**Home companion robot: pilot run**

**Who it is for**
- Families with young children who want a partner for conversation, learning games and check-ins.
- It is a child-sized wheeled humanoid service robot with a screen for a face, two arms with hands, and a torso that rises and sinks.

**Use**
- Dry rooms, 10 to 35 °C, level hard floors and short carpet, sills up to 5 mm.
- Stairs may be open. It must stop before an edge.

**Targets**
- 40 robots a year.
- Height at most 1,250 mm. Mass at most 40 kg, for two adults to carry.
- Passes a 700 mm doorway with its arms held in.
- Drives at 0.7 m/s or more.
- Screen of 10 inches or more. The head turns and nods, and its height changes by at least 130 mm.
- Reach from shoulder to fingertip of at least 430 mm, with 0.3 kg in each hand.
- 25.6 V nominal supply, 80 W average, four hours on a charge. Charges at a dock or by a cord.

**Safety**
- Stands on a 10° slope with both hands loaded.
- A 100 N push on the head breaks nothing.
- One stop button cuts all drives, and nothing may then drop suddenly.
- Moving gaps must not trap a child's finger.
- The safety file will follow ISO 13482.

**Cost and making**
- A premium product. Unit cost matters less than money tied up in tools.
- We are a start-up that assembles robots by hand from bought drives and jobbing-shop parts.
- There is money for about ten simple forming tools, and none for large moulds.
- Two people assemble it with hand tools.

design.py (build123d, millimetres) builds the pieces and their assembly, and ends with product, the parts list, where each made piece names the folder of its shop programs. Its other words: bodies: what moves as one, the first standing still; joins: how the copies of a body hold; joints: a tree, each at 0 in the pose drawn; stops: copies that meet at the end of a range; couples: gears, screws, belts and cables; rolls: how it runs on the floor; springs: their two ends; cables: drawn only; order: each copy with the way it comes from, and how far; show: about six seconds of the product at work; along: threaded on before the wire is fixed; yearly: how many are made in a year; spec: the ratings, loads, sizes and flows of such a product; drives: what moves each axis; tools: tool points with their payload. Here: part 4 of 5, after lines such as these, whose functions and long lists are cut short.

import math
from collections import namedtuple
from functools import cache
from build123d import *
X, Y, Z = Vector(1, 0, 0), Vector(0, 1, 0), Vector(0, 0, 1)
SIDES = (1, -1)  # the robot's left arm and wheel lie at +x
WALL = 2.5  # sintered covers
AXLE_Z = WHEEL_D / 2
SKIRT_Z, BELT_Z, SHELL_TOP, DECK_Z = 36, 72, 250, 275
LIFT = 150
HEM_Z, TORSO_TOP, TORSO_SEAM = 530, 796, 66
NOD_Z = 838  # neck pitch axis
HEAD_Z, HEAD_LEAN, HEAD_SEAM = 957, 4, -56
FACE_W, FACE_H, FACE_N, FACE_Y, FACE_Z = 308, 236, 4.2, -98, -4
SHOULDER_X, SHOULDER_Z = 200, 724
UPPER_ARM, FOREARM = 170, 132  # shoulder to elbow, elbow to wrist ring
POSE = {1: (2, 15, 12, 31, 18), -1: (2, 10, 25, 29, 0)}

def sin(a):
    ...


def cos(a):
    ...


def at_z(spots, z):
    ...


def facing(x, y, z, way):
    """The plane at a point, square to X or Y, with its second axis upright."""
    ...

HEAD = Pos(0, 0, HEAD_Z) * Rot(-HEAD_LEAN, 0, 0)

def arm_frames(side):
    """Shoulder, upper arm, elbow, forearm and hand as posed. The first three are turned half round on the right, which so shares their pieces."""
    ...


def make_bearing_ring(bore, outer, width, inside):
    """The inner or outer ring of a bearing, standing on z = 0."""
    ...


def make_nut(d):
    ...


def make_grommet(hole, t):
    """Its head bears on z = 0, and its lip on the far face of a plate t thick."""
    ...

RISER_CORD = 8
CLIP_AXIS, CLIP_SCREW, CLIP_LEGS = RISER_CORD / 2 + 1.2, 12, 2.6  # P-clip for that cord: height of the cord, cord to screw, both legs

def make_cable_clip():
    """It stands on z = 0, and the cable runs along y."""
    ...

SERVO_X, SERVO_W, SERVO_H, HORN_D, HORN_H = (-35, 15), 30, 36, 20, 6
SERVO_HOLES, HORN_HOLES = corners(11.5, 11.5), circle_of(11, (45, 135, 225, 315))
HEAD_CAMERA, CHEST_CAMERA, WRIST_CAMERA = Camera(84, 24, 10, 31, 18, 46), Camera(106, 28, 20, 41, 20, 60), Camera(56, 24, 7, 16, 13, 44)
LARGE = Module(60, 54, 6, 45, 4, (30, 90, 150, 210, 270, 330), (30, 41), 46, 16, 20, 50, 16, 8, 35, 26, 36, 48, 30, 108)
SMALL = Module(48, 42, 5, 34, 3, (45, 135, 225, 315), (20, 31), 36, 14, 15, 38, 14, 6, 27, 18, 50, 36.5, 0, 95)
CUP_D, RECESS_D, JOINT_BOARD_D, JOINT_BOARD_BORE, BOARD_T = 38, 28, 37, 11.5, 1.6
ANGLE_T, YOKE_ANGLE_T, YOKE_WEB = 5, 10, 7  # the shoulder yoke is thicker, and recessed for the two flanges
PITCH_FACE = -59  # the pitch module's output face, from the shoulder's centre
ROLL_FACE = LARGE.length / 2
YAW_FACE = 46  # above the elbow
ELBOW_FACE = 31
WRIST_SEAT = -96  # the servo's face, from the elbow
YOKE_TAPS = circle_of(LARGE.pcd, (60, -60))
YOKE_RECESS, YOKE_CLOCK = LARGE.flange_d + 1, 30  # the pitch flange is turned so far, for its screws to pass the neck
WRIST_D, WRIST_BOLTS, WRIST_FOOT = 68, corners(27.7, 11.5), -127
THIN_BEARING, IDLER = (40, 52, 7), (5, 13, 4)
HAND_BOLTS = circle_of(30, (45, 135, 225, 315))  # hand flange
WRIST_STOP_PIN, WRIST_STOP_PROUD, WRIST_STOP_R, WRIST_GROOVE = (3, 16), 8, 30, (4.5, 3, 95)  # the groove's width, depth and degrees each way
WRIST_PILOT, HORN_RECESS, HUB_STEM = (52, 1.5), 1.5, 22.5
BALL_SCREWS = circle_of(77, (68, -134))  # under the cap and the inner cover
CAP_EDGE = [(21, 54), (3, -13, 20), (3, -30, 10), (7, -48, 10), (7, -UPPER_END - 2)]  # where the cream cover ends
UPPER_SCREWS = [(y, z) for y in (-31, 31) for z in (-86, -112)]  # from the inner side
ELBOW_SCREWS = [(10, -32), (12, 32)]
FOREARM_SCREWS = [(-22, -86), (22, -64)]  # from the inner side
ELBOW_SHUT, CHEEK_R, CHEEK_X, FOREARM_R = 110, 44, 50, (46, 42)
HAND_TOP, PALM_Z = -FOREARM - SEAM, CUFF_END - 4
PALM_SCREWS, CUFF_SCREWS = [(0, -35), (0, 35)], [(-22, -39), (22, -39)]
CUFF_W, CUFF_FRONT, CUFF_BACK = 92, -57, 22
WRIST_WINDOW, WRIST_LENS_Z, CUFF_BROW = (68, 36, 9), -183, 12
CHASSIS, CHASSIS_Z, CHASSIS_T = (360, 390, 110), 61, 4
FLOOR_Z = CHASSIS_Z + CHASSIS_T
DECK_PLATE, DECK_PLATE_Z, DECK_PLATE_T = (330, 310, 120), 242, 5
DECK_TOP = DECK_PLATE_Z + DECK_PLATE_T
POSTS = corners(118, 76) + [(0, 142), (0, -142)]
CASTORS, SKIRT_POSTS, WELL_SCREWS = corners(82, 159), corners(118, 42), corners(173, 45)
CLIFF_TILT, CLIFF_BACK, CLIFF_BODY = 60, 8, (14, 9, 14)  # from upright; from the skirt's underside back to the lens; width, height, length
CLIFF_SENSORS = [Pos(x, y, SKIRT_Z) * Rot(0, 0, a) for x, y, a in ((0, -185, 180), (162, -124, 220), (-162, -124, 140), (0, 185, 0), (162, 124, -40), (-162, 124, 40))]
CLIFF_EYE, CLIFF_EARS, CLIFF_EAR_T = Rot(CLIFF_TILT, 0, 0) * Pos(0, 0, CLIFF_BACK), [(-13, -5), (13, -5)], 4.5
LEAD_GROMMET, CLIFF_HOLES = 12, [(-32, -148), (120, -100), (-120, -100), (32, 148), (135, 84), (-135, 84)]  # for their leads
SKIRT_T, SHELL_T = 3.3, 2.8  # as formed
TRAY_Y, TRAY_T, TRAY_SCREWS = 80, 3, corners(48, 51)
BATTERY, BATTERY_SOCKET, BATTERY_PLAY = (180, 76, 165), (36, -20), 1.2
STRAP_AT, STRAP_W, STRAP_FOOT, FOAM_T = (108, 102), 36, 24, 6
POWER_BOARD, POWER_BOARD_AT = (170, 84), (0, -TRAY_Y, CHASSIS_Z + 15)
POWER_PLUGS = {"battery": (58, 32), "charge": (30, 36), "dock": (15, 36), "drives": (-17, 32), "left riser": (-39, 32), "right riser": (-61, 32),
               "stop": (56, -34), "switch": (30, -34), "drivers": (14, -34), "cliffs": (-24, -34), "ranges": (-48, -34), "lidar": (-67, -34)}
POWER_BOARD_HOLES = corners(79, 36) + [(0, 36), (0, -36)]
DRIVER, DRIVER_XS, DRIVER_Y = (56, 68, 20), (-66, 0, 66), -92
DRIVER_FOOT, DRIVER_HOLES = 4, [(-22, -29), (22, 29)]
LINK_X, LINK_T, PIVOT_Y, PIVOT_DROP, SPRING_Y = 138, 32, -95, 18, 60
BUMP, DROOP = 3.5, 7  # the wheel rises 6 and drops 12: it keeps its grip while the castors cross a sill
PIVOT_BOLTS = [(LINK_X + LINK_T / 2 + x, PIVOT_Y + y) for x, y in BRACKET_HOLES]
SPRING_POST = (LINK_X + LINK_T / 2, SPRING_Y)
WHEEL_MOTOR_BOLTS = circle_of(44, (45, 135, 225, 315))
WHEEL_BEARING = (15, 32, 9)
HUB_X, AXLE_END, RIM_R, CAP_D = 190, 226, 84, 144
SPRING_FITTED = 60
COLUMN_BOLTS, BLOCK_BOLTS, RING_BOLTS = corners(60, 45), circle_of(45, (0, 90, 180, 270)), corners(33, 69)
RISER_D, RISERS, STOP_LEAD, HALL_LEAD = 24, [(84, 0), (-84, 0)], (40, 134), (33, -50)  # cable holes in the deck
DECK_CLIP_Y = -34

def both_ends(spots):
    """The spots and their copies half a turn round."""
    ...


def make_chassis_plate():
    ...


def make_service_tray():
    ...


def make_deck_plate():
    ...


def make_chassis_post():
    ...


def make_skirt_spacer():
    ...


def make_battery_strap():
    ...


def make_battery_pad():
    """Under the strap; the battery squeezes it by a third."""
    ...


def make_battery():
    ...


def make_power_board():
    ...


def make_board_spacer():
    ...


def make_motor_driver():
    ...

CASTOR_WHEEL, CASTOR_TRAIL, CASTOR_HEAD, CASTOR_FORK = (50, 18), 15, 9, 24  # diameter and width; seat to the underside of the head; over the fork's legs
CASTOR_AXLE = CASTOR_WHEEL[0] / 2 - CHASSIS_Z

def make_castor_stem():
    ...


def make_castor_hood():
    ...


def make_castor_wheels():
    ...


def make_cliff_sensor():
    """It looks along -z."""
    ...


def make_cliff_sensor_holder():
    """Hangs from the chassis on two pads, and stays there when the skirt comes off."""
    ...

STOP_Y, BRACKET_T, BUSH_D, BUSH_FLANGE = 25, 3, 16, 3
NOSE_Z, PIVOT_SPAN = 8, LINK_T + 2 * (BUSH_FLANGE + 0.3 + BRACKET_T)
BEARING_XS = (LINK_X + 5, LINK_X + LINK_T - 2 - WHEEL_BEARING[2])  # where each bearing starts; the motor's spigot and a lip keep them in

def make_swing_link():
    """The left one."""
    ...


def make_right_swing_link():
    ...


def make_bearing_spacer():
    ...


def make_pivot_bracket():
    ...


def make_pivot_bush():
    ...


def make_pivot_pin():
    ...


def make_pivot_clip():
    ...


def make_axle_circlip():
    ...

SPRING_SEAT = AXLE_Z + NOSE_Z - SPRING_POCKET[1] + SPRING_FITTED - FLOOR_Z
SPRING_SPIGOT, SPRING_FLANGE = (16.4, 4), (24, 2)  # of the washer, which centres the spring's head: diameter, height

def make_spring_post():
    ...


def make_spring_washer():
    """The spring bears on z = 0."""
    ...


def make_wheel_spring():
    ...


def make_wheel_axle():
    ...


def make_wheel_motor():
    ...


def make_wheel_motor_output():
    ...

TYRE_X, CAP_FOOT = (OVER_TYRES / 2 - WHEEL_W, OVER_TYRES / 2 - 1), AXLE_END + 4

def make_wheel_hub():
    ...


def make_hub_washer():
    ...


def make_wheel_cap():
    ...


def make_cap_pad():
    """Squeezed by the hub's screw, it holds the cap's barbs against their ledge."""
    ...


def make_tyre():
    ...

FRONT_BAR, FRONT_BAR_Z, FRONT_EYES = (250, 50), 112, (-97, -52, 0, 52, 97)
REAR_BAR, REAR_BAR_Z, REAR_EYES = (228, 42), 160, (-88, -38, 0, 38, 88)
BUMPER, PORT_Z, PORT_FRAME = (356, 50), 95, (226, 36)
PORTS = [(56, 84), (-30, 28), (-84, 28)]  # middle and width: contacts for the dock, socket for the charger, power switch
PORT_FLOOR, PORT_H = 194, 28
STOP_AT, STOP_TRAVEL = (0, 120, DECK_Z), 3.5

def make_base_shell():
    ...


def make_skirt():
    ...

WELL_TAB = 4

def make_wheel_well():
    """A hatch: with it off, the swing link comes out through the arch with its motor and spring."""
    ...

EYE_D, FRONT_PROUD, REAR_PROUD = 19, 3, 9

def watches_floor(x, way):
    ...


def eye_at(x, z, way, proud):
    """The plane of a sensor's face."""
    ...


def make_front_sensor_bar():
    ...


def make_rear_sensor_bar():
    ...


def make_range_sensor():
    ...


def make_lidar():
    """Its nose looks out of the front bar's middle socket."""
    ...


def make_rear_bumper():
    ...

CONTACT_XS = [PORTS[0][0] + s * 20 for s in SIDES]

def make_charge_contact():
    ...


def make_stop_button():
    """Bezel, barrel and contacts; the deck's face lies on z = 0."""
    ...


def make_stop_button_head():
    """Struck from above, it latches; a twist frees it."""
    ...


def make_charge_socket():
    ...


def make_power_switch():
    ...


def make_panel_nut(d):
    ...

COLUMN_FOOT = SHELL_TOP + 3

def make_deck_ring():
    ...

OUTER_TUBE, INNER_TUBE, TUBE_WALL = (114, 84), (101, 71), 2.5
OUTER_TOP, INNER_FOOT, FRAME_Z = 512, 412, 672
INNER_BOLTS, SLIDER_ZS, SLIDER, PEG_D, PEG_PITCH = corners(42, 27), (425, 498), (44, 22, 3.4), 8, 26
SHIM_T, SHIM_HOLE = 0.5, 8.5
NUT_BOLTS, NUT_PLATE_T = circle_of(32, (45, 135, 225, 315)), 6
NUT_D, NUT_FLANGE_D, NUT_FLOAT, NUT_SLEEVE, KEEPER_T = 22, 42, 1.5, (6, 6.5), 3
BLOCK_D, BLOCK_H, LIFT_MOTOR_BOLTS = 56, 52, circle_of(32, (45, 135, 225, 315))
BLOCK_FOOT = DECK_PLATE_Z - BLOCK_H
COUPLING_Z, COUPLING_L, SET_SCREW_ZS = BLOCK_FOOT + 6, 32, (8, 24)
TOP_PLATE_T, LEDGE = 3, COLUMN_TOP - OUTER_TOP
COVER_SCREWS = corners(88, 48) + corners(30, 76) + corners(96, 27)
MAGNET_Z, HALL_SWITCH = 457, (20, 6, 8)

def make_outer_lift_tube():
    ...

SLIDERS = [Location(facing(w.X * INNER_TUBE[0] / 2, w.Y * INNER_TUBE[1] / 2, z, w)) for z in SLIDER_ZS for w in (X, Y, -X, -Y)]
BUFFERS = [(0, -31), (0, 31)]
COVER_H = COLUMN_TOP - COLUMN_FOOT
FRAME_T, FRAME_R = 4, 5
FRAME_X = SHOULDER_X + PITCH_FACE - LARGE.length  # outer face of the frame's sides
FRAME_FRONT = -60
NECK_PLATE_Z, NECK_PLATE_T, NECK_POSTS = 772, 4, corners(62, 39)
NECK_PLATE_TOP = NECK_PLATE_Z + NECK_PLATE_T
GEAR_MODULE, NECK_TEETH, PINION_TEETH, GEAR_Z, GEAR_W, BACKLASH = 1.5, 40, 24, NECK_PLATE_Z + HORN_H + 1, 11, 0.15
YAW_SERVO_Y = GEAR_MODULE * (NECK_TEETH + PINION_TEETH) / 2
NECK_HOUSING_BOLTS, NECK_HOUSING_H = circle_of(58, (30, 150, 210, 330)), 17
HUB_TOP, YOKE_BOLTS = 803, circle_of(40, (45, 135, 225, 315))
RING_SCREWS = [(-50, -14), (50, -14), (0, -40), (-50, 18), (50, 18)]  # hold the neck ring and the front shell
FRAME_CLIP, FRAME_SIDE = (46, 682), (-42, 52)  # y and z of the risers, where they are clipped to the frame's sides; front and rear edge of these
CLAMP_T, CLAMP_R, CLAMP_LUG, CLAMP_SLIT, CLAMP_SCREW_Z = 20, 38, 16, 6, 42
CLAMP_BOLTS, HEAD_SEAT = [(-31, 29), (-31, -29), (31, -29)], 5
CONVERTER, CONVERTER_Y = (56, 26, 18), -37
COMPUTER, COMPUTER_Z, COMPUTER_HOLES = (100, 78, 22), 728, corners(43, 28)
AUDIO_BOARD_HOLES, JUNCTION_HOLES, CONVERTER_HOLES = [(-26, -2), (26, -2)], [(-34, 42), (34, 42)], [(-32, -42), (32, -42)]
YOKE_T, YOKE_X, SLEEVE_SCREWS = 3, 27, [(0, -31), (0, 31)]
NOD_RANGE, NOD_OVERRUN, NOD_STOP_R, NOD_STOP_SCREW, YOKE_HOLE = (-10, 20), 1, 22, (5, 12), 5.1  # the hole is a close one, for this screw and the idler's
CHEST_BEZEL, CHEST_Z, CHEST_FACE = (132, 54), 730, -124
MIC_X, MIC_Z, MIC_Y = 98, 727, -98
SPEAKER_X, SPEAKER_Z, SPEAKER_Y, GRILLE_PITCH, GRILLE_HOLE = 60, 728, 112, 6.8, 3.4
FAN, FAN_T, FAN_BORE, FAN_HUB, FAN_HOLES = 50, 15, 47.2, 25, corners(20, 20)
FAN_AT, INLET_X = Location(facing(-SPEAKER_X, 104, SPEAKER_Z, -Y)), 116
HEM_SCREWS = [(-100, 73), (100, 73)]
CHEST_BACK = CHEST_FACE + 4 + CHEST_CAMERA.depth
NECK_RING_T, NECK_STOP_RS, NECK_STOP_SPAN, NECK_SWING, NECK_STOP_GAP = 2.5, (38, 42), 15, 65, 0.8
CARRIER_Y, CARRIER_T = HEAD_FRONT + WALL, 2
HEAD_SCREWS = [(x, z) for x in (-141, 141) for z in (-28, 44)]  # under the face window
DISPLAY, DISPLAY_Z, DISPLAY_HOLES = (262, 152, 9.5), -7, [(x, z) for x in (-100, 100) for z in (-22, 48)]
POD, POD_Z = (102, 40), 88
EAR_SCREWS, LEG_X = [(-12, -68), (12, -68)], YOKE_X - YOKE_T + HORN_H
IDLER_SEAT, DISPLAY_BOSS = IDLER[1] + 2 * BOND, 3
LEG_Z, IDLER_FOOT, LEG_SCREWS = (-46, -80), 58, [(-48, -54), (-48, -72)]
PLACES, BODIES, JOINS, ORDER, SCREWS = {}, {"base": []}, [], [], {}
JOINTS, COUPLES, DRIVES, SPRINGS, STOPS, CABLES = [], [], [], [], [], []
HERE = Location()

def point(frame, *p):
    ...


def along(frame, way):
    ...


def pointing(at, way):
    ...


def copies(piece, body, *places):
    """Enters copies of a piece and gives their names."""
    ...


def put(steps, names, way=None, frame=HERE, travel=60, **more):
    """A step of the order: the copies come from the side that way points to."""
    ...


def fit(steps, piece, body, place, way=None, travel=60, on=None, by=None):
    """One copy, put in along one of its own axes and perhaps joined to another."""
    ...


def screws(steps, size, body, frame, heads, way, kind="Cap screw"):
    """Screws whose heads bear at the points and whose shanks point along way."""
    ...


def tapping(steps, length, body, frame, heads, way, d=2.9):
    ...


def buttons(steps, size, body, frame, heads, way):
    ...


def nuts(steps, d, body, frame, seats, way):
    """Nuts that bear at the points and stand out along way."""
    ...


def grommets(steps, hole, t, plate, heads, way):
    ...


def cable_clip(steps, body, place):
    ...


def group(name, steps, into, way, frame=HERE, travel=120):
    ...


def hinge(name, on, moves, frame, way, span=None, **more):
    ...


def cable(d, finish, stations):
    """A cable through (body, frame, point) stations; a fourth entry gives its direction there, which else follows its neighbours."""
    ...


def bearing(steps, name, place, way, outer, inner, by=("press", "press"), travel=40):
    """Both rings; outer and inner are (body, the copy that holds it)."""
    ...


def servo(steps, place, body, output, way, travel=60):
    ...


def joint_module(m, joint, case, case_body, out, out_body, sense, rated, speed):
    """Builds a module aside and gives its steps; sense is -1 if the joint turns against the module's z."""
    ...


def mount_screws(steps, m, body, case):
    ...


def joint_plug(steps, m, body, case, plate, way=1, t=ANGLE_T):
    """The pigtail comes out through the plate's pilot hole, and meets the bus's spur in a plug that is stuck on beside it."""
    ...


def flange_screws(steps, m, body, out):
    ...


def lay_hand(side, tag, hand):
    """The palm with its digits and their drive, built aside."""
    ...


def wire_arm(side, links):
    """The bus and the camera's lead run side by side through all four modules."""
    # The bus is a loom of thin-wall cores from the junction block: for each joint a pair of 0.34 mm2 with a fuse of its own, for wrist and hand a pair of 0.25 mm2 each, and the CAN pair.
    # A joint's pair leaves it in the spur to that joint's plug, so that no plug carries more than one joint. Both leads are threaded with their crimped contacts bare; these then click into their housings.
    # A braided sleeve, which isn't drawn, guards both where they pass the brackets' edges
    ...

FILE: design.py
def lay_arm(side):
    tag, steps = "left " if side > 0 else "right ", []
    hand_side = tag.title()
    shoulder, upper, joint, fore, hand = arm_frames(side)
    pitch, roll, yaw, elbow, wrist = POSE[side]
    half = Rot(0, 0, 0 if side > 0 else 180)
    links = [tag + n for n in ("shoulder", "upper arm", "elbow link", "forearm", "hand")]
    outward, forward, down = Pos(PITCH_FACE, 0, 0) * Rot(0, 90, 0), Pos(0, -ROLL_FACE, 0) * Rot(90, 0, 0), Rot(180, 0, 0)
    across = Pos(ELBOW_FACE, 0, 0) * Rot(0, 90, 0) * Rot(0, 0, 90)
    cases = [Pos(side * SHOULDER_X, 0, SHOULDER_Z) * half * outward, upper * forward, upper * Pos(0, 0, YAW_FACE - UPPER_ARM) * down, joint * across]
    # A flange goes on turned by one hole where that brings the joint's range between the ends of the stop's groove.
    large_hole, small_hole = 360 / len(LARGE.bolts), 360 / len(SMALL.bolts)
    outs = [shoulder * outward * Rot(0, 0, YOKE_CLOCK + side * large_hole), shoulder * forward * Rot(0, 0, large_hole),
            joint * Pos(0, 0, YAW_FACE) * down, fore * half * across * Rot(0, 0, side * small_hole)]
    hinge(tag + "shoulder pitch", "torso", links[0], shoulder, X * -side, (-45 - pitch, 150 - pitch))
    hinge(tag + "shoulder roll", links[0], links[1], shoulder, -Y, (-roll, 100 - roll))
    hinge(tag + "arm yaw", links[1], links[2], joint, Z * -side, (-80 - yaw, 80 - yaw))
    hinge(tag + "elbow", links[2], links[3], fore, -X, (-elbow, ELBOW_SHUT - elbow))
    hinge(tag + "wrist", links[3], links[4], fore * Pos(0, 0, WRIST_FOOT), Z * side, (-90 - wrist, 90 - wrist))

    first = joint_module(LARGE, tag + "shoulder pitch", cases[0], "torso", outs[0], links[0], -side, 9, 70)
    pitch_housing = f"Module 60 housing-{len(PLACES['Module 60 housing'])}"
    buttons(first, (2.5, 16), "torso", cases[0], at_z(LARGE.mounts, -LARGE.length), Z)
    group(tag + "pitch module", first, steps, None)
    fit(steps, "Shoulder yoke", links[0], shoulder, X, 20)
    buttons(steps, (4, 12), links[0], outs[0], at_z(LARGE.bolts, YOKE_WEB), -Z)
    root = []
    bracket = fit(root, "Upper arm bracket", links[1], upper)
    group(tag + "yaw module", joint_module(SMALL, tag + "arm yaw", cases[2], links[1], outs[2], links[2], side, 4, 90), root, -Z, upper, 20)
    yaw_housing = f"Module 48 housing-{len(PLACES['Module 48 housing'])}"
    mount_screws(root, SMALL, links[1], cases[2])
    joint_plug(root, SMALL, links[1], cases[2], bracket)
    group(tag + "roll module", joint_module(LARGE, tag + "shoulder roll", cases[1], links[1], outs[1], links[0], -1, 9, 70), root, -Y, upper, 70)
    mount_screws(root, LARGE, links[1], cases[1])
    joint_plug(root, LARGE, links[1], cases[1], bracket)
    group(tag + "upper arm", root, steps, Y, shoulder, 90)
    flange_screws(steps, LARGE, links[0], outs[1])
    fit(steps, "Shoulder ball front", links[0], shoulder, -Y)
    buttons(steps, (3, 8), links[0], shoulder, [(x, -ROLL_FACE - ANGLE_T - 4, z) for x, z in YOKE_TAPS], Y)
    fit(steps, "Shoulder ball rear", links[0], shoulder, Y)
    tapping(steps, 13, links[0], shoulder, [(x, 4, z) for x, z in BALL_SCREWS], -Y)
    fit(steps, "Upper arm inner cover", links[1], upper, -Z, 110, yaw_housing, "clamp")
    fit(steps, "Upper arm cover", links[1], upper, X, 60, yaw_housing, "clamp")
    tapping(steps, 13, links[1], upper, [(CAP_EDGE[-1][0] - 4, y, z) for y, z in UPPER_SCREWS], X)

    bracket = fit(steps, "Elbow bracket", links[2], joint, -Z, 20)
    flange_screws(steps, SMALL, links[2], outs[2])
    group(tag + "elbow module", joint_module(SMALL, tag + "elbow", cases[3], links[2], outs[3], links[3], -side, 4, 90), steps, X, joint, 70)
    elbow_housing = f"Module 48 housing-{len(PLACES['Module 48 housing'])}"
    mount_screws(steps, SMALL, links[2], cases[3])
    joint_plug(steps, SMALL, links[2], cases[3], bracket, -1)
    fit(steps, "Elbow cover front", links[2], joint, -Y, 50, elbow_housing, "clamp")
    fit(steps, "Elbow cover rear", links[2], joint, Y, 50, elbow_housing, "clamp")
    tapping(steps, 13, links[2], joint, [(x, 4, z) for x, z in ELBOW_SCREWS], -Y)

    arm, bone = [], fore * half
    fit(arm, "Forearm bracket", links[3], bone)
    seat = bone * Pos(0, 0, WRIST_SEAT) * down
    drive = put(arm, copies("Servo", links[3], seat) + copies("Servo horn", links[4], hand * Pos(0, 0, WRIST_SEAT) * down), -Z, seat, 30)
    DRIVES.append({"joint": tag + "wrist", "by": drive, "rated": 2, "peak": 4, "speed": 120})
    buttons(arm, (2.5, 8), links[3], seat, at_z(SERVO_HOLES, ANGLE_T - WRIST_PILOT[1]), -Z)
    cup = []
    housing = fit(cup, "Wrist housing", links[3], fore)
    fit(cup, "Stop pin 3x16", links[3], fore * Pos(0, WRIST_STOP_R, WRIST_FOOT - WRIST_STOP_PROUD), -Z, 15, housing, "press")
    group(tag + "wrist housing", cup, arm, -Z, fore, 20)
    screws(arm, (3, 30), links[3], bone, at_z(WRIST_BOLTS, WRIST_FOOT), Z)
    rings = bearing(arm, "Thin bearing", bone * Pos(0, 0, WRIST_FOOT), -Z, (links[3], housing), (links[4], None), ("glue", "glue"), 15)
    fit(arm, "Wrist hub", links[4], hand, -Z, 35, rings[1], "glue")
    screws(arm, (2.5, 8), links[4], hand, at_z(HORN_HOLES, WRIST_SEAT - HORN_H - 4), Z)
    group(tag + "forearm", arm, steps, X, bone, 90)
    flange_screws(steps, SMALL, links[3], outs[3])
    fit(steps, hand_side + "forearm outer cover", links[3], fore, X * side, 60, housing, "clamp")
    fit(steps, hand_side + "forearm inner cover", links[3], fore, X * -side, 60, housing, "clamp")
    tapping(steps, 13, links[3], fore, [(-4 * side, y, z) for y, z in FOREARM_SCREWS], X * side)

    fit(steps, "Wrist shell", links[4], hand, -Z, 20)
    screws(steps, (3, 10), links[4], hand, at_z(HAND_BOLTS, HAND_TOP - 3), Z)
    cuff, eye = [], hand * Pos(0, CUFF_FRONT + 3 + WRIST_CAMERA.depth, WRIST_LENS_Z)
    shell = fit(cuff, "Wrist cuff", links[4], hand)
    fit(cuff, "Wrist camera", links[4], eye, -Y, 20)
    buttons(cuff, (2.5, 6), links[4], eye, [(s * WRIST_CAMERA.screws / 2, 2.5, 0) for s in SIDES], -Y)
    fit(cuff, "Wrist window", links[4], hand * Location(facing(0, CUFF_FRONT + 3, WRIST_LENS_Z, -Y)), Z, 10, shell, "glue")
    group(tag + "cuff", cuff, steps, -Z, hand, 70)
    group(tag + "palm", lay_hand(side, tag, hand), steps, -Z, hand, 75)
    tapping(steps, 13, links[4], hand, at_z(PALM_SCREWS + CUFF_SCREWS, PALM_Z), Z)
    wire_arm(side, links)
    return steps, cases[0], pitch_housing


def lay_wheel_drive(side, steps):
    """The right drive is the left one mirrored; its round pieces are turned half round."""
    tag, turned_to = "left " if side > 0 else "right ", Rot(0, 0, 0 if side > 0 else 180)
    link, wheel, axle, parts = tag + "swing link", tag + "wheel", turned_to * Pos(0, 0, AXLE_Z), []
    middle = LINK_X + LINK_T / 2
    eye, seat = axle * Pos(0, side * PIVOT_Y, -PIVOT_DROP), Pos(side * SPRING_POST[0], SPRING_Y, FLOOR_Z)
    bracket = fit(steps, "Pivot bracket", "base", Pos(side * middle, PIVOT_Y, FLOOR_Z), Z)
    buttons(steps, (4, 8), "base", HERE, [(side * x, y, FLOOR_Z + BRACKET_T) for x, y in PIVOT_BOLTS], -Z)
    arm = fit(parts, "Swing link" if side > 0 else "Right swing link", link, Pos(0, 0, AXLE_Z))
    for x, way in ((LINK_X, X), (LINK_X + LINK_T, -X)):
        fit(parts, "Pivot bush", link, eye * pointing((x, 0, 0), way), -Z, 15, arm, "press")
    # The outer bearing is pressed onto the axle by its inner ring and into the link by its outer ring; the inner bearing follows by both rings at once.
    spindle = []
    shaft = fit(spindle, "Wheel axle", wheel, axle)
    bearing(spindle, "Wheel bearing", axle * pointing((BEARING_XS[1], 0, 0), X), -Z, (link, arm), (wheel, shaft), travel=55)
    group(tag + "axle", spindle, parts, -X, axle, 100)
    fit(parts, "Bearing spacer", link, axle * pointing((BEARING_XS[0] + WHEEL_BEARING[2], 0, 0), X), -Z, 45, arm, "glue")
    bearing(parts, "Wheel bearing", axle * pointing((BEARING_XS[0], 0, 0), X), -Z, (link, arm), (wheel, shaft), travel=40)
    fit(parts, "Axle circlip", wheel, axle * pointing((LINK_X + 4, 0, 0), X), -Z, 25, shaft, "snap")
    motor = put(parts, copies("Wheel gearmotor", link, axle) + copies("Wheel gearmotor output", wheel, axle), -X, axle, 30)
    screws(parts, (4, 40), link, axle, [(LINK_X + LINK_T, y, z) for y, z in WHEEL_MOTOR_BOLTS], -X)
    group(link, parts, steps, Z)
    pivot = eye * Location(Plane((middle + PIVOT_SPAN / 2, 0, 0), x_dir=-Z, z_dir=-X))
    pin = fit(steps, "Pivot pin", "base", pivot, -Z, 50)
    fit(steps, "Pivot clip", "base", pivot * Pos(0, 0, PIVOT_SPAN + 0.42), -X, 15, pin, "snap")
    nose = SPRING_SEAT - SPRING_FITTED
    fit(steps, "Spring post", "base", seat, Z, 100)
    screws(steps, (5, 12), "base", seat, [(0, 0, -CHASSIS_T)], Z)
    spring = fit(steps, "Wheel spring", "base", seat * Pos(0, 0, nose), Z, 70)
    fit(steps, "Spring washer", "base", seat * Pos(0, 0, SPRING_SEAT), Z, 10)
    screws(steps, (5, 16), "base", seat, [(0, 0, SPRING_SEAT + SPRING_FLANGE[1])], -Z)
    hinge(link, "base", link, eye * Pos(middle, 0, 0), X * side, (-DROOP, BUMP))  # the wheel drops into a hollow and rises over a sill
    hinge(wheel, link, wheel, axle * Pos(HUB_X, 0, 0), X * side)
    STOPS.extend({"joint": link, "at": a, "between": [arm, bracket]} for a in (-DROOP, BUMP))
    SPRINGS.append({"copy": spring, "from": [link, point(seat, 0, 0, nose)], "to": ["base", point(seat, 0, 0, SPRING_SEAT)]})
    DRIVES.append({"joint": wheel, "by": motor, "rated": 4, "peak": 10, "speed": 450, "brake": True})


def lay_wheel(side, steps):
    wheel, axle, parts = "left wheel" if side > 0 else "right wheel", Rot(0, 0, 0 if side > 0 else 180) * Pos(0, 0, AXLE_Z), []
    hub = fit(parts, "Wheel hub", wheel, axle)
    fit(parts, "Tyre", wheel, axle * pointing((sum(TYRE_X) / 2, 0, 0), X), Z, 60, hub, "glue")
    group(wheel, parts, steps, X, axle, 60)
    fit(steps, "Hub washer", wheel, axle * pointing((AXLE_END + 0.5, 0, 0), X), Z, 20)
    buttons(steps, (6, 12), wheel, axle, [(AXLE_END + 2.5, 0, 0)], -X)
    lid = []
    cap = fit(lid, "Wheel cap", wheel, axle, on=hub, by="snap")
    fit(lid, "Cap pad", wheel, axle * pointing((TYRE_X[1] - 3, 0, 0), -X), Z, 20, cap, "glue")
    group(wheel + " cap", lid, steps, X, axle, 20)


def lay_lift():
    """Deck plate, screw drive and both tubes, built aside."""
    steps, drive, slide = [], [], []
    plate = fit(steps, "Deck plate", "base", Pos(0, 0, DECK_PLATE_Z))
    grommets(steps, RISER_D, DECK_PLATE_T, plate, at_z(RISERS, DECK_PLATE_Z), Z)
    grommets(steps, LEAD_GROMMET, DECK_PLATE_T, plate, at_z([STOP_LEAD, HALL_LEAD], DECK_PLATE_Z), Z)
    for s in SIDES:
        cable_clip(steps, "base", Location(Plane((s * RISERS[0][0], DECK_CLIP_Y, DECK_PLATE_Z), x_dir=X * s, z_dir=-Z)))
    for x in DRIVER_XS:
        place = Pos(x, DRIVER_Y, DECK_PLATE_Z)
        fit(steps, "Motor driver", "base", place, -Z, 20)
        screws(steps, (3, 8), "base", place, at_z(DRIVER_HOLES, -DRIVER_FOOT), Z)
    seat = fit(drive, "Lift bearing block", "base", HERE)
    motor = copies("Lift motor", "base", Pos(0, 0, BLOCK_FOOT)) + copies("Lift motor shaft", "lift screw", Pos(0, 0, BLOCK_FOOT))
    put(drive, motor, -Z, travel=30)
    screws(drive, (4, 45), "base", HERE, at_z(LIFT_MOTOR_BOLTS, DECK_PLATE_Z - 13), -Z)
    fit(drive, "Lift coupling", "lift screw", Pos(0, 0, COUPLING_Z), Z, 50)
    rings = [bearing(drive, "Lift bearing", Pos(0, 0, DECK_PLATE_Z - z), Z, ("base", seat), ("lift screw", None), travel=20)[1] for z in (14, 7)]
    nut = copies("Lift nut", "torso", Pos(0, 0, INNER_FOOT - NUT_PLATE_T))[0]
    spindle = fit(drive, "Lift screw", "lift screw", HERE, Z, 40)
    JOINS.extend([r, spindle, "press"] for r in rings)
    for z in SET_SCREW_ZS:
        fit(drive, "Set screw", "lift screw", pointing((8, 0, COUPLING_Z + z), X), Z, 25)
    group("lift drive", drive, steps, -Z, travel=210)
    buttons(steps, (5, 12), "base", HERE, at_z(BLOCK_BOLTS, DECK_TOP), -Z)
    for x, y in BUFFERS:
        fit(steps, "Lift buffer", "base", Pos(x, y, DECK_TOP), Z, 10, plate, "glue")
    outer = fit(steps, "Outer lift tube", "base", HERE, Z, 200)
    screws(steps, (8, 20), "base", HERE, at_z(COLUMN_BOLTS, DECK_PLATE_Z), Z)
    for z in (MAGNET_Z, MAGNET_Z - LIFT):
        fit(steps, "Hall switch", "base", Pos(0, -OUTER_TUBE[1] / 2, z), -Y, 10, outer, "glue")
    fit(slide, "Nut plate", "torso", Pos(0, 0, INNER_FOOT - NUT_PLATE_T))
    put(slide, [nut], -Z, travel=25)
    flange = Pos(0, 0, INNER_FOOT - NUT_PLATE_T)
    put(slide, copies("Nut sleeve", "torso", *[flange * Pos(spot) for spot in NUT_BOLTS]), Z, travel=25)
    fit(slide, "Nut keeper", "torso", flange * Pos(0, 0, NUT_SLEEVE[1]), Z, 20)
    screws(slide, (4, 14), "torso", flange, at_z(NUT_BOLTS, NUT_SLEEVE[1] + KEEPER_T), -Z)
    inner = fit(slide, "Inner lift tube", "torso", HERE, Z, 30)
    screws(slide, (6, 16), "torso", HERE, at_z(INNER_BOLTS, INNER_FOOT - NUT_PLATE_T), Z)
    for k, place in enumerate(SLIDERS, 1):
        shimmed = []
        fit(shimmed, "Lift slider", "torso", place * Pos(0, 0, SHIM_T), on=inner, by="press")
        fit(shimmed, "Slider shim", "torso", place, -Z, 10)
        group(f"slider {k}", shimmed, slide, Z, place, 10)
    fit(slide, "Lift magnet", "torso", pointing((0, TUBE_WALL - INNER_TUBE[1] / 2, MAGNET_Z), -Y), Z, 10, inner, "glue")
    group("lift slide", slide, steps, Z, travel=120)
    JOINTS.append({"name": "lift", "type": "slide", "on": "base", "moves": "torso", "at": [0, 0, SLIDER_ZS[0]], "axis": [0, 0, 1], "range": [-LIFT, 0],
                   "after": {"left elbow": 60, "right elbow": 60}})  # hanging hands would meet the base
    hinge("lift screw", "base", "lift screw", Pos(0, 0, DECK_PLATE_Z), Z)
    COUPLES.append({"follows": "lift screw", "drive": "lift", "ratio": -360 / 3, "between": [spindle, nut], "unit": True})
    DRIVES.append({"joint": "lift", "by": motor, "rated": 400, "peak": 800, "speed": 25, "brake": True})
    return steps


def lay_base_shell():
    steps = []
    shell = fit(steps, "Base shell", "base", HERE)
    for piece, z, eyes, way, proud in (("Front sensor bar", FRONT_BAR_Z, FRONT_EYES, -Y, FRONT_PROUD), ("Rear sensor bar", REAR_BAR_Z, REAR_EYES, Y, REAR_PROUD)):
        bar = fit(steps, piece, "base", HERE, way, 40, shell, "glue")
        for x in eyes:
            piece, side = ("Lidar", -Z) if x == 0 and way == -Y else ("Floor sensor" if watches_floor(x, way) else "Range sensor", Z)
            fit(steps, piece, "base", Location(eye_at(x, z, way, proud)), side, 30, bar, "glue")
    return steps, shell


def lay_bumper():
    steps = []
    bumper = fit(steps, "Rear bumper", "base", HERE)
    for piece, xs, d in (("Charge contact", CONTACT_XS, 6), ("Charge socket", [PORTS[1][0]], 16), ("Power switch", [PORTS[2][0]], 16)):
        for x in xs:
            place = Location(facing(x, PORT_FLOOR, PORT_Z, Y))
            fit(steps, piece, "base", place, Z, 45)
            fit(steps, f"Panel nut M{d}", "base", place * Pos(0, 0, -6), -Z, 30)
    return steps, bumper

def lay_trays(steps):
    """Power board and battery go in from below, into the closed base; the board is plugged up while its tray hangs clear."""
    tray, board, under = [], Pos(*POWER_BOARD_AT), CHASSIS_Z - TRAY_T
    fit(tray, "Service tray", "base", Pos(0, -TRAY_Y, under))
    put(tray, copies("Board spacer", "base", *[Pos(x, y - TRAY_Y, CHASSIS_Z) for x, y in POWER_BOARD_HOLES]), Z, travel=20)
    fit(tray, "Power board", "base", board, Z)
    screws(tray, (3, 20), "base", board, at_z(POWER_BOARD_HOLES, BOARD_T), -Z)
    group("power tray", tray, steps, -Z, travel=70)
    fit(steps, "Battery", "base", Pos(0, TRAY_Y, CHASSIS_Z), -Z, 180)
    fit(steps, "Service tray", "base", Pos(0, TRAY_Y, under), -Z, 20)
    buttons(steps, (4, 8), "base", HERE, at_z(both_ends([(x, y + TRAY_Y) for x, y in TRAY_SCREWS]), under), Z)


def lay_base(steps):
    plate = fit(steps, "Chassis plate", "base", Pos(0, 0, CHASSIS_Z))
    grommets(steps, LEAD_GROMMET, CHASSIS_T, plate, at_z(CLIFF_HOLES, CHASSIS_Z), Z)
    for place in CLIFF_SENSORS:
        holder = fit(steps, "Cliff sensor holder", "base", place, -Z, 20)
        buttons(steps, (3, 8), "base", place, at_z(CLIFF_EARS, CHASSIS_Z - SKIRT_Z - CLIFF_EAR_T), Z)
        fit(steps, "Cliff sensor", "base", place * CLIFF_EYE, -Y, 20, holder, "glue")
    for side in SIDES:
        lay_wheel_drive(side, steps)
    cage, roof = [], Pos(0, STRAP_AT[1], FLOOR_Z + BATTERY[2])
    strap = fit(cage, "Battery strap", "base", roof)
    fit(cage, "Battery pad", "base", roof * Pos(0, 0, -FOAM_T), -Z, 20, strap, "glue")
    group("battery cage", cage, steps, Z, travel=30)
    screws(steps, (4, 6), "base", HERE, [(s * STRAP_AT[0], STRAP_AT[1], FLOOR_Z + 2) for s in SIDES], -Z)
    put(steps, copies("Chassis post", "base", *[Pos(x, y, FLOOR_Z) for x, y in POSTS]), Z)
    screws(steps, (6, 16), "base", HERE, at_z(POSTS, CHASSIS_Z), Z)
    group("lift", lay_lift(), steps, Z, travel=200)
    buttons(steps, (6, 16), "base", HERE, at_z(POSTS, DECK_TOP), -Z)
    parts, shell = lay_base_shell()
    group("base shell", parts, steps, Z, travel=650)
    parts, bumper = lay_bumper()
    group("bumper", parts, steps, Y, travel=80)
    JOINS.append([bumper, shell, "glue"])
    deck, stop = [], Pos(*STOP_AT)
    fit(deck, "Deck ring", "base", HERE)
    button = put(deck, copies("Stop button", "base", stop) + copies("Stop button head", "stop button", stop), Z, travel=30)
    fit(deck, "Panel nut M22", "base", stop * Pos(0, 0, -WALL - 3), -Z, 30)
    JOINTS.append({"name": "stop button", "type": "slide", "on": "base", "moves": "stop button", "at": list(STOP_AT), "axis": [0, 0, -1], "range": [0, STOP_TRAVEL], "holds_by": button})
    group("deck", deck, steps, Z, travel=430)
    screws(steps, (4, 12), "base", HERE, at_z(RING_BOLTS, COLUMN_FOOT), -Z)
    lay_trays(steps)
    for k, (x, y) in enumerate(CASTORS, 1):
        out, back = math.copysign(1, x), math.copysign(1, -y)
        place, swivel, wheels = Pos(x, y, CHASSIS_Z) * Rot(0, 0, back * 90), f"castor {k}", f"castor {k} wheels"
        put(steps, copies("Castor stem", "base", place) + copies("Castor hood", swivel, place) + copies("Castor wheels", wheels, place), -Z, travel=20)
        put(steps, copies("Nut M8", "base", Pos(x, y, FLOOR_Z)), path=[[0, 0, 15], [out * 20, back * 17, 0], [0, 0, 40], [out * 43, 0, 0], [0, back * 46, 0], [out * 120, 0, 0]])  # through the open wheel arch
        hinge(swivel, "base", swivel, place, Z)
        hinge(wheels, swivel, wheels, place * Pos(CASTOR_TRAIL, 0, CASTOR_AXLE), -Y)
    for side in SIDES:
        fit(steps, "Wheel well", "base", Rot(0, 0, 90 - 90 * side), X, 70)
    buttons(steps, (4, 8), "base", HERE, at_z(WELL_SCREWS, CHASSIS_Z - WELL_TAB), Z)
    put(steps, copies("Skirt spacer", "base", *[Pos(x, y, SKIRT_Z + SKIRT_T) for x, y in SKIRT_POSTS]), -Z, travel=20)
    fit(steps, "Skirt", "base", HERE, -Z, 80)
    buttons(steps, (4, 30), "base", HERE, at_z(SKIRT_POSTS, SKIRT_Z), Z)
    middle = Pos(0, 0, COLUMN_FOOT + COVER_H / 2)
    for piece, turns in (("Column rear corner", (Rot(0, 0, 0), Rot(0, 180, 0))), ("Column front corner", (Rot(180, 0, 0), Rot(0, 0, 180)))):
        put(steps, copies(piece, "base", *[middle * t for t in turns]), Z, travel=40)
    for piece in ("Column panel", "Column side panel"):
        put(steps, copies(piece, "base", HERE, Rot(0, 0, 180)), Z, travel=300)
    plate = fit(steps, "Column top plate", "base", Pos(0, 0, OUTER_TOP), Z, 170)
    grommets(steps, RISER_D, TOP_PLATE_T, plate, at_z(RISERS, OUTER_TOP + TOP_PLATE_T), -Z)
    buttons(steps, (8, 16), "base", HERE, at_z(COLUMN_BOLTS, OUTER_TOP + TOP_PLATE_T), -Z)
    tapping(steps, 13, "base", HERE, at_z(COVER_SCREWS, OUTER_TOP + TOP_PLATE_T), -Z)
    for side in SIDES:
        lay_wheel(side, steps)


def lay_neck_drive():
    steps, top = [], Pos(0, 0, NECK_PLATE_Z)
    cup = []
    housing = fit(cup, "Neck housing", "torso", top)
    rings = [bearing(cup, "Thin bearing", top * Pos(0, 0, -z), Z, ("torso", housing), ("neck", None), travel=20)[1] for z in (14, 7)]
    fit(steps, "Neck plate", "torso", top)
    group("neck bearings", cup, steps, -Z, travel=20)
    buttons(steps, (3, 12), "torso", top, at_z(NECK_HOUSING_BOLTS, NECK_PLATE_T), -Z)
    seat = top * Pos(0, YAW_SERVO_Y, 0) * Rot(0, 0, -90)
    drive = servo(steps, seat, "torso", "neck pinion", -Z, 20)
    buttons(steps, (2.5, 8), "torso", seat, at_z(SERVO_HOLES, NECK_PLATE_T), -Z)
    hub = fit(steps, "Neck hub", "neck", HERE, Z, 30)
    JOINS.extend([r, hub, "glue"] for r in rings)
    gear = seat * Pos(0, 0, HORN_H)
    pinion = fit(steps, "Neck pinion", "neck pinion", gear, Z, 20)
    screws(steps, (2.5, 16), "neck pinion", gear, at_z(HORN_HOLES, GEAR_W + 0.5), -Z)
    hinge("neck yaw", "torso", "neck", top, Z, (-60, 60))
    hinge("neck pinion", "torso", "neck pinion", seat, Z)
    COUPLES.append({"follows": "neck pinion", "drive": "neck yaw", "ratio": -NECK_TEETH / PINION_TEETH, "between": [pinion, hub]})
    DRIVES.append({"joint": "neck yaw", "by": drive, "rated": 3, "peak": 6, "speed": 90})
    return steps


def lay_torso(steps):
    frame, floor = [], FRAME_Z + FRAME_T
    plate, clamps = fit(frame, "Torso frame", "torso", HERE), {}
    board = Pos(0, FRAME_FRONT, COMPUTER_Z)
    fit(frame, "Computer", "torso", board, -Y, 20)
    screws(frame, (3, 8), "torso", board, [(x, FRAME_T, z) for x, z in COMPUTER_HOLES], -Y)
    put(frame, copies("Neck post", "torso", *[Pos(x, y, floor) for x, y in NECK_POSTS]), Z, travel=100)
    buttons(frame, (4, 12), "torso", HERE, at_z(NECK_POSTS, FRAME_Z), Z)
    for s in SIDES:
        cable_clip(frame, "torso", Location(Plane((s * FRAME_X, *FRAME_CLIP), x_dir=Z, z_dir=X * s)))
        place = Pos(s * (FRAME_X + CLAMP_T / 2), 0, SHOULDER_Z)
        clamps[s] = fit(frame, "Shoulder clamp", "torso", place, X * s, 20), place
        buttons(frame, (5, 30), "torso", place, [(s * CLAMP_T / 2, y, z) for y, z in CLAMP_BOLTS], X * -s)
        nuts(frame, 5, "torso", place, [(-s * (CLAMP_T / 2 + FRAME_T), y, z) for y, z in CLAMP_BOLTS], X * -s)
    group("torso frame", frame, steps, Z, travel=30)
    screws(steps, (6, 16), "torso", HERE, at_z(INNER_BOLTS, floor), -Z)
    for piece, spots, high, length in (("Audio board", AUDIO_BOARD_HOLES, 5.6, 10), ("Junction block", JUNCTION_HOLES, 4, 8), ("Servo converter", CONVERTER_HOLES, 4, 8)):
        fit(steps, piece, "torso", Pos(0, 0, floor), Z, 100)
        screws(steps, (3, length), "torso", HERE, at_z(spots, floor + high), -Z)
    group("neck drive", lay_neck_drive(), steps, Z, travel=60)
    buttons(steps, (4, 12), "torso", HERE, at_z(NECK_POSTS, NECK_PLATE_TOP), -Z)

    front, eye, lens = [], Pos(0, CHEST_BACK, CHEST_Z), []
    shell = fit(front, "Torso front shell", "torso", HERE)
    bezel = fit(lens, "Chest bezel", "torso", HERE, on=shell, by="glue")
    fit(lens, "Chest camera", "torso", eye, -Y, 30)
    buttons(lens, (2.5, 6), "torso", eye, [(s * CHEST_CAMERA.screws / 2, 3, 0) for s in SIDES], -Y)
    fit(lens, "Chest window", "torso", Location(facing(0, CHEST_FACE + 4, CHEST_Z, -Y)), Z, 10, bezel, "glue")
    group("chest camera", lens, front, -Y, travel=30)
    for s in SIDES:
        fit(front, "Microphone", "torso", pointing((s * MIC_X, MIC_Y, MIC_Z), -Y), -Z, 20, shell, "glue")
    group("torso front", front, steps, Z, travel=300)
    fit(steps, "Neck ring", "torso", Pos(0, 0, TORSO_TOP), Z, 20)
    buttons(steps, (4, 30), "torso", HERE, at_z(RING_SCREWS, TORSO_TOP + NECK_RING_T), -Z)
    for side in SIDES:
        fit(steps, "Shoulder collar", "torso", Pos(0, 0, SHOULDER_Z) * Rot(0, 0, 90 - 90 * side), X, 30, shell, "glue")
        parts, case, housing = lay_arm(side)
        group("left arm" if side > 0 else "right arm", parts, steps, X * side, travel=90)
        clamp, place = clamps[side]
        screws(steps, (5, 30), "torso", place, [(0, CLAMP_LUG, CLAMP_SCREW_Z)], -Y)
        JOINS.append([clamp, housing, "clamp"])
        joint_plug(steps, LARGE, "torso", case, plate, side, FRAME_T)
        steps[-1] = {"put": steps[-1]["put"], "path": [[-3 * side, 0, 0], [0, 150, 0]]}  # in through the open back


def lay_back(steps):
    """Goes on last: two screws in the hem free it again, and it drops off its hooks."""
    back = []
    lid = fit(back, "Torso rear shell", "torso", HERE)
    fit(back, "Speaker", "torso", pointing((SPEAKER_X, SPEAKER_Y, SPEAKER_Z), Y), -Z, 20, lid, "glue")
    put(back, copies("Fan frame", "torso", FAN_AT) + copies("Fan rotor", "fan", FAN_AT), Z, FAN_AT, 20)
    tapping(back, 22, "torso", FAN_AT, at_z(FAN_HOLES, FAN_T), -Z)
    hinge("fan", "torso", "fan", FAN_AT, Z)
    ORDER.append({"group": "torso rear", "steps": back})
    put(steps, ["@torso rear"], path=[[0, 0, -3], [0, 120, 0]])
    tapping(steps, 13, "torso", HERE, at_z(HEM_SCREWS, HEM_Z), Z)


def lay_head(steps):
    fit(steps, "Neck yoke", "neck", HERE, Z, 20)
    screws(steps, (3, 8), "neck", HERE, at_z(YOKE_BOLTS, HUB_TOP + YOKE_T), -Z)
    stop = Pos(YOKE_X, 0, NOD_Z - NOD_STOP_R)
    nuts(steps, NOD_STOP_SCREW[0], "neck", stop, [(-YOKE_T, 0, 0)], -X)
    screws(steps, NOD_STOP_SCREW, "neck", stop, [(0, 0, 0)], -X)
    seat = Location(Plane((YOKE_X - YOKE_T, 0, NOD_Z), x_dir=-Z, z_dir=X))
    drive = copies("Servo", "neck", seat) + copies("Servo horn", "head", seat * Rot(0, 0, -HEAD_LEAN))
    put(steps, drive, path=[[-7, 0, 0], [0, 0, 50]])
    buttons(steps, (2.5, 8), "neck", seat, at_z(SERVO_HOLES, YOKE_T), -Z)
    fit(steps, "Neck sleeve", "neck", HERE, Z, 80)
    screws(steps, (3, 6), "neck", HERE, at_z(SLEEVE_SCREWS, HUB_TOP + YOKE_T + 3), -Z)
    fit(steps, "Head collar", "head", HERE, Z, 60)
    idler = pointing((-YOKE_X, 0, NOD_Z), -X)
    fit(steps, "Idler spacer", "neck", idler, Z, 10)
    carrier = []
    fit(carrier, "Head carrier", "head", HEAD)
    plate = fit(carrier, "Idler leg", "head", HEAD, Y, 20)
    buttons(carrier, (3, 8), "head", HEAD, [(x, CARRIER_Y, z) for x, z in LEG_SCREWS], Y)
    nuts(carrier, 3, "head", HEAD, [(x, CARRIER_Y + 2 * CARRIER_T, z) for x, z in LEG_SCREWS], Y)
    bearing(carrier, "Idler bearing", idler * Pos(0, 0, 2), Z, ("head", plate), ("neck", None), ("glue", None), 10)
    eye = HEAD * Pos(0, CARRIER_Y, POD_Z)
    fit(carrier, "Head camera", "head", eye, -Y, 20)
    buttons(carrier, (2.5, 6), "head", eye, [(s * HEAD_CAMERA.screws / 2, CARRIER_T, 0) for s in SIDES], -Y)
    group("head carrier", carrier, steps, Z, HEAD, 80)
    fit(steps, "Idler spacer", "neck", idler * Pos(0, 0, 2 + IDLER[2]), Z, 10)
    nuts(steps, 5, "neck", idler, [(0, 0, -YOKE_T)], -Z)
    buttons(steps, (5, 16), "neck", idler, [(0, 0, 4 + IDLER[2])], -Z)
    screws(steps, (2.5, 6), "head", seat * Rot(0, 0, -HEAD_LEAN), at_z(HORN_HOLES, HORN_H + CARRIER_T), -Z)
    buttons(steps, (3, 10), "head", HEAD, [(x, CARRIER_Y, z) for x, z in EAR_SCREWS], Y)
    nuts(steps, 3, "head", HEAD, [(x, CARRIER_Y + CARRIER_T + 4, z) for x, z in EAR_SCREWS], Y)
    fit(steps, "Display", "head", HEAD, -Y, 20)
    buttons(steps, (3, 6), "head", HEAD, [(x, CARRIER_Y + CARRIER_T, z) for x, z in DISPLAY_HOLES], -Y)
    back = []
    shell = fit(back, "Head rear shell", "head", HEAD)
    for piece, side in (("Left head bracket", 1), ("Right head bracket", -1)):
        fit(back, piece, "head", HEAD, X * -side, 30, shell, "glue")
    group("head rear", back, steps, Vector(0, 1, 0.25).normalized(), travel=200)
    fit(steps, "Head bezel", "head", HEAD, -Y)
    rim = fit(steps, "Face rim", "head", HEAD, -Y, 20)
    tapping(steps, 19, "head", HEAD, [(x, FACE_Y + 6, z) for x, z in HEAD_SCREWS], Y)
    pane = HEAD * Location(facing(0, FACE_Y + 2.4, 0, -Y))
    glass = fit(steps, "Face window", "head", pane, Z, 10, rim, "glue")
    fit(steps, "Camera pod", "head", pane * Pos(0, POD_Z, 0), Z, 10, glass, "glue")
    hinge("neck pitch", "neck", "head", Pos(0, 0, NOD_Z), X, NOD_RANGE)
    DRIVES.append({"joint": "neck pitch", "by": drive, "rated": 2, "peak": 4, "speed": 60})


MAIN = []
lay_base(MAIN)
lay_torso(MAIN)
lay_head(MAIN)
lay_back(MAIN)


def placed(piece, shape):
    return [place * shape for place in PLACES[piece]]


# ---------------------------------------------------------------- Cables of base, torso and head
def lead(d, finish, body, *points):
    cable(d, finish, [(body, HERE, tuple(p[:3]), *p[3:]) for p in points])


def from_board(d, finish, name, across, *points):
    lead(d, finish, "base", *plug(name, d, across), *points)


def plug(name, d, across=0):
    """A lead leaves its plug on the power board and lies in one loop, which lets the tray down by 70."""
    x, y, z = Vector(POWER_BOARD_AT) + Vector(*POWER_PLUGS[name]) + X * across
    r, s = max(3 * d + 1, 14), -math.copysign(1, POWER_PLUGS[name][1])
    return [(x, y, z + BOARD_T, Z), *[(x + d * a / 360, y + s * r * (1 - cos(a)), z + 40 + r + r * sin(a), Vector(0, s * sin(a), cos(a))) for a in range(0, 361, 90)]]


def wire_base():
    black, grey, red = "black rubber", "grey plastic", "red plastic"
    for finish, x in ((black, -4), (red, 4)):
        u, v, top = BATTERY_SOCKET[0] + x, TRAY_Y + BATTERY_SOCKET[1], CHASSIS_Z + BATTERY[2]
        from_board(5, finish, "battery", x, (58 + x, -32, 172), (50 + x, 5, 200), (u + 3, v - 34, top + 1), (u, v - 16, top + 11, Y), (u, v, top - 5, -Z), (u, v, top - 12, -Z))
    for x, contact, finish in zip((-3, 3), CONTACT_XS[::-1], (black, red)):
        from_board(2.5, finish, "dock", x, (60 + x, -20, 166), (100 + x, 30, 152), (101 + x, 76, 146, Y), (101 + x, 125, 140), (contact + 8, 160, 112), (contact, PORT_FLOOR - 12, PORT_Z, Y))
        from_board(2.5, finish, "charge", x, (65 + x, -20, 158), (100 + x, 30, 160), (101 + x, 76, 160, Y), (98 + x, 128, 158), (60, 160 + x, 140), (PORTS[1][0] + 16, 160 + x, 112), (PORTS[1][0] - x, PORT_FLOOR - 20, PORT_Z, Y))
    u, v = STOP_LEAD
    from_board(4, grey, "stop", 0, (72, -85, 180), (100, 10, 208), (103, 76, 214, Y), (96, 128, 216), (62, 140, 218), (u, v, DECK_PLATE_Z - 5, Z), (u, v, SHELL_TOP, Z), (24, 128, 264), (10.4, 123.6, 264))
    from_board(3, grey, "switch", 0, (10, -100, 165), (-70, -30, 168), (-102, 30, 150), (-104, 76, 140, Y), (-104, 125, 128), (PORTS[2][0] - 4, 158, 100), (PORTS[2][0], PORT_FLOOR - 20, PORT_Z, Y))
    terminals = [(x, DRIVER_Y + 32, DECK_PLATE_Z - 8) for x in DRIVER_XS]
    for k, (x, y, z) in enumerate(terminals):
        from_board(5, black, "drives", 5 * k - 5, (x * 0.8 - 8, -42, 195), (x - 8, y + 14, z - 12), (x - 8, y, z, -Y))
    from_board(3, grey, "drivers", 0, (40, -85, 170), (DRIVER_XS[2], -44, 200), (DRIVER_XS[2], -49, 224), (*terminals[2], -Y))
    for (a, y, z), (b, _, _) in zip(terminals, terminals[1:]):  # CAN, from driver to driver
        lead(3, grey, "base", (a + 2, y, z, Y), (a + 6, y + 10, z - 10), ((a + b) / 2, y + 14, z - 24), (b - 6, y + 10, z - 10), (b - 2, y, z, -Y))
    for side, (x, y, z) in zip((-1, 1), terminals[::2]):
        link = "left swing link" if side > 0 else "right swing link"
        bow = [("base", HERE, (x + 8, y + 30, z - 10)), ("base", HERE, (side * 58, 18, 186))]  # slack for the link's droop
        cable(6, black, [("base", HERE, (x + 8, y, z), Y), *bow, (link, HERE, (side * 42, 0, AXLE_Z + 25), -Z)])
    lead(4, black, "base", (8, *terminals[1][1:], Y), (9, -42, 215), (6, -33, 150), (2, -32, 100), (0, -17, BLOCK_FOOT - 106, Y))
    (u, v), wall = HALL_LEAD, -(OUTER_TUBE[1] + HALL_SWITCH[1]) / 2
    for k, z in ((1, MAGNET_Z), (-1, MAGNET_Z - LIFT)):
        lead(2, grey, "base", (HALL_SWITCH[0] / 2, wall, z, X), (u + k, v, z - 25, -Z), (u + k, v, DECK_PLATE_Z - 3, -Z), (24, v, 229), (13, -53, 232), (12 + k, *terminals[1][1:], -Y))
    from_board(3, grey, "lidar", 0, (-52, -130, 158), (-26, -154, 140), (-12, -164, FRONT_BAR_Z + 6), (*(eye_at(0, FRONT_BAR_Z, -Y, FRONT_PROUD).origin + Vector(-10, 34, 0)), -Y))
    for z, eyes, way, proud, feed in ((FRONT_BAR_Z, FRONT_EYES, -Y, FRONT_PROUD, [(-64, -130, 158), (-92, -158, 130)]), (REAR_BAR_Z, REAR_EYES, Y, REAR_PROUD, [(-75, -60, 180), (-101, 30, 180), (-103, 76, 178, Y), (-103, 135, 172)])):
        backs = [eye_at(x, z, way, proud).offset(-20).origin for x in eyes if x or way == Y]
        from_board(3, grey, "ranges", way.Y * 2, *feed, (*backs[0], way))
        for a, b in zip(backs, backs[1:]):
            lead(2, grey, "base", (*(a + X * 4), -way), tuple((a + b) / 2 - way * (b.X - a.X) * 0.3), (*(b - X * 4), way))
    for k, (place, (u, v)) in enumerate(zip(CLIFF_SENSORS, CLIFF_HOLES)):
        eye = place * CLIFF_EYE * Pos(0, 0, CLIFF_BODY[2])
        if v < 0:
            over = [((u - 24) / 2, (v - 114) / 2, 160)]
        elif abs(u) > BATTERY[0] / 2:
            over = [(u * 0.4, -50, 165), (u * 0.95, 40, 152)]
        else:
            over = [(50, -50, 165), (103, 30, 140), (103, 76, 124, Y), (98, 130, 122), (52, 150, 122)]
        from_board(2, grey, "cliffs", 2 * k - 5, *over, (u, v, FLOOR_Z + 35, -Z), (u, v, CHASSIS_Z - 2, -Z), point(eye, 0, -2, 5), (*point(eye, 0, -1, 0), along(eye, -Z)))


def wire_torso():
    black, grey, floor = "black rubber", "grey plastic", FRAME_Z + FRAME_T
    for side, source in ((-1, "right riser"), (1, "left riser")):  # coil cords, clipped at both ends: as the lift sinks, the coil closes from 215 to 65
        x, up, clip_z = side * RISERS[0][0], side * (FRAME_X + CLIP_AXIS), DECK_PLATE_Z - CLIP_AXIS
        coil = [(side * (81 + 17 * cos(a)), 17 * sin(a), 275 + 215 * (a - 90) / 2340, Vector(-side * sin(a), cos(a), 0.3).normalized()) for a in range(90, 2431, 90)]
        below = [*plug(source, RISER_CORD), (x, DECK_CLIP_Y - 24, clip_z - 26, Z), (x, DECK_CLIP_Y - 3, clip_z, Y), (x, DECK_CLIP_Y + 6, clip_z, Y), (x, -12, clip_z - 3, Y), (x, 2, COLUMN_FOOT - 3, Z), *coil, (up, 0, OUTER_TOP, Z)]
        above = [(up, 0, FRAME_CLIP[1] - 26, Z), (up, 26, FRAME_CLIP[1], Y), (up, FRAME_CLIP[0] + 6, FRAME_CLIP[1], Y), (side * 62, 78, floor + 9, X * -side), (side * 36, 78, floor + 9, X * -side), (side * 10, 46, floor + 9, -Y)]
        cable(RISER_CORD, black, [(body, HERE, p[:3], *p[3:]) for body, points in (("base", below), ("torso", above)) for p in points])
        lead(4, black, "torso", (side * 19, 30, floor + 16, Z), (side * 20, 0, floor + 38, -Y), (side * 22, CONVERTER_Y + 6, floor + CONVERTER[2], -Z))  # 24 V to the servo converter, 12 V back
    port = lambda x, z: (x, FRAME_FRONT - 5, COMPUTER_Z + z, Y)
    lead(4, black, "torso", port(0, -14), (0, -20, 708), (0, 18, 704), (0, 30, floor + 16, -Z))
    lead(3, grey, "torso", port(-9, -12), (-9, -34, 708), (-9, -10, floor + 12, -Z))
    lead(4, grey, "torso", port(0, 14), (30, -44, 748), (58, -52, 750), (60, -72, 748), (52, -90, 738), (14, -91, CHEST_Z), (0, CHEST_BACK, CHEST_Z, -Y))
    for s in SIDES:
        for finish, k in (("red plastic", -1), (black, 1)):
            lead(1.3, finish, "torso", (s * 14 + k, -8, floor + 12, Z), (s * 44, -36, 702 + k), (s * 57, -54, 705 + k), (s * 72, -65, 709 + k), (s * 92, -80, 720 + k), (s * MIC_X, MIC_Y + 5, MIC_Z + 5 * k, -Y))
    for finish, k in (("red plastic", -1), (black, 1)):
        lead(1.5, finish, "torso", (14 + k, 8, floor + 12, Z), (42, 34, 704 + k), (54, 70, 720 + k), (SPEAKER_X, SPEAKER_Y - 16, SPEAKER_Z + 4 * k, Y))
        lead(1.2, finish, "torso", (k - 10, 42, floor + 16, Z), (k - 28, 66, 704), (k - 52, 94, 694), (*point(FAN_AT, k, -FAN / 2, 3), Z))
    socket = (7, YAW_SERVO_Y - SERVO_X[0] - 4, NECK_PLATE_Z - 27.5)
    lead(2.5, black, "torso", (4, 42, floor + 16, Z), (6, 78, 716), (7, 93, 736), (*socket, -Y))
    for d, finish, x, start, end in ((4, grey, -5, port(-6, 8), [("head", HEAD, (-5, -30, 10)), ("head", HEAD, (0, CARRIER_Y - DISPLAY_BOSS, 30), -Y)]),
                                     (3, grey, 5, port(6, 8), [("head", HEAD, (5, -35, 50)), ("head", HEAD, (0, CARRIER_Y, POD_Z), -Y)]),
                                     (2.5, black, 0, (-4, 30, floor + 16, Z), [("neck", HERE, (-2, 9, NOD_Z + 47)), ("neck", HERE, (-3.5, 7, NOD_Z - SERVO_X[0] - 4), -Z)])):
        cable(d, finish, [("torso", HERE, start[:3], start[3]), ("torso", HERE, (x, 0, 750), Z), ("neck", HERE, (x, 0, HUB_TOP - 4), Z), ("neck", HERE, (x, 12, 814)), ("neck", HERE, (x, 25, 830)), ("neck", HERE, (x, 26, 868), Z), *end])


wire_base()
wire_torso()


if __name__ == "__main__":
    assembly = Compound(children=[
        *placed("Chassis plate", make_chassis_plate()),  # Chassis plate
        *placed("Service tray", make_service_tray()),  # Service tray
        *placed("Deck plate", make_deck_plate()),  # Deck plate
        *placed("Chassis post", make_chassis_post()),  # Chassis post
        *placed("Battery strap", make_battery_strap()),  # Battery strap

        *placed("Skirt spacer", make_skirt_spacer()),  # Skirt spacer
        *placed("Battery pad", make_battery_pad()),  # Battery pad
        *placed("Cable clip", make_cable_clip()),  # Cable clip
        *placed("Board spacer", make_board_spacer()),  # Board spacer
        *placed("Battery", make_battery()),  # Battery
        *placed("Power board", make_power_board()),  # Power board
        *placed("Motor driver", make_motor_driver()),  # Motor driver
        *placed("Castor stem", make_castor_stem()),  # Castor stem
        *placed("Castor hood", make_castor_hood()),  # Castor hood
        *placed("Castor wheels", make_castor_wheels()),  # Castor wheels
        *placed("Nut M3", make_nut(3)),  # Nut M3
        *placed("Nut M5", make_nut(5)),  # Nut M5
        *placed("Nut M8", make_nut(8)),  # Nut M8
        *placed("Grommet 12x4", make_grommet(LEAD_GROMMET, CHASSIS_T)),  # Grommet 12x4
        *placed("Grommet 12x5", make_grommet(LEAD_GROMMET, DECK_PLATE_T)),  # Grommet 12x5
        *placed("Grommet 24x5", make_grommet(RISER_D, DECK_PLATE_T)),  # Grommet 24x5
        *placed("Grommet 24x3", make_grommet(RISER_D, TOP_PLATE_T)),  # Grommet 24x3
        *placed("Cliff sensor", make_cliff_sensor()),  # Cliff sensor
        *placed("Cliff sensor holder", make_cliff_sensor_holder()),  # Cliff sensor holder
        *placed("Pivot bracket", make_pivot_bracket()),  # Pivot bracket
        *placed("Swing link", make_swing_link()),  # Swing link
        *placed("Right swing link", make_right_swing_link()),  # Right swing link
        *placed("Pivot bush", make_pivot_bush()),  # Pivot bush
        *placed("Pivot pin", make_pivot_pin()),  # Pivot pin
        *placed("Pivot clip", make_pivot_clip()),  # Pivot clip
        *placed("Spring post", make_spring_post()),  # Spring post
        *placed("Spring washer", make_spring_washer()),  # Spring washer
        *placed("Bearing spacer", make_bearing_spacer()),  # Bearing spacer
        *placed("Wheel spring", make_wheel_spring()),  # Wheel spring
        *placed("Wheel bearing outer ring", make_bearing_ring(*WHEEL_BEARING, False)),  # Wheel bearing outer ring
        *placed("Wheel bearing inner ring", make_bearing_ring(*WHEEL_BEARING, True)),  # Wheel bearing inner ring
        *placed("Wheel axle", make_wheel_axle()),  # Wheel axle
        *placed("Axle circlip", make_axle_circlip()),  # Axle circlip
        *placed("Wheel gearmotor", make_wheel_motor()),  # Wheel gearmotor
        *placed("Wheel gearmotor output", make_wheel_motor_output()),  # Wheel gearmotor output
        *placed("Wheel hub", make_wheel_hub()),  # Wheel hub
        *placed("Tyre", make_tyre()),  # Tyre
        *placed("Hub washer", make_hub_washer()),  # Hub washer
        *placed("Wheel cap", make_wheel_cap()),  # Wheel cap
        *placed("Cap pad", make_cap_pad()),  # Cap pad
        *placed("Base shell", make_base_shell()),  # Base shell
        *placed("Skirt", make_skirt()),  # Skirt
        *placed("Wheel well", make_wheel_well()),  # Wheel well
        *placed("Front sensor bar", make_front_sensor_bar()),  # Front sensor bar
        *placed("Rear sensor bar", make_rear_sensor_bar()),  # Rear sensor bar
        *placed("Range sensor", make_range_sensor()),  # Range sensor
        *placed("Floor sensor", make_range_sensor()),  # Floor sensor
        *placed("Rear bumper", make_rear_bumper()),  # Rear bumper
        *placed("Charge contact", make_charge_contact()),  # Charge contact
        *placed("Stop button", make_stop_button()),  # Stop button
        *placed("Stop button head", make_stop_button_head()),  # Stop button head
        *placed("Charge socket", make_charge_socket()),  # Charge socket
        *placed("Power switch", make_power_switch()),  # Power switch
        *placed("Panel nut M6", make_panel_nut(6)),  # Panel nut M6
        *placed("Panel nut M16", make_panel_nut(16)),  # Panel nut M16
        *placed("Panel nut M22", make_panel_nut(22)),  # Panel nut M22
        *placed("Deck ring", make_deck_ring()),  # Deck ring
        *placed("Lidar", make_lidar()),  # Lidar
        *placed("Outer lift tube", make_outer_lift_tube()),  # Outer lift tube
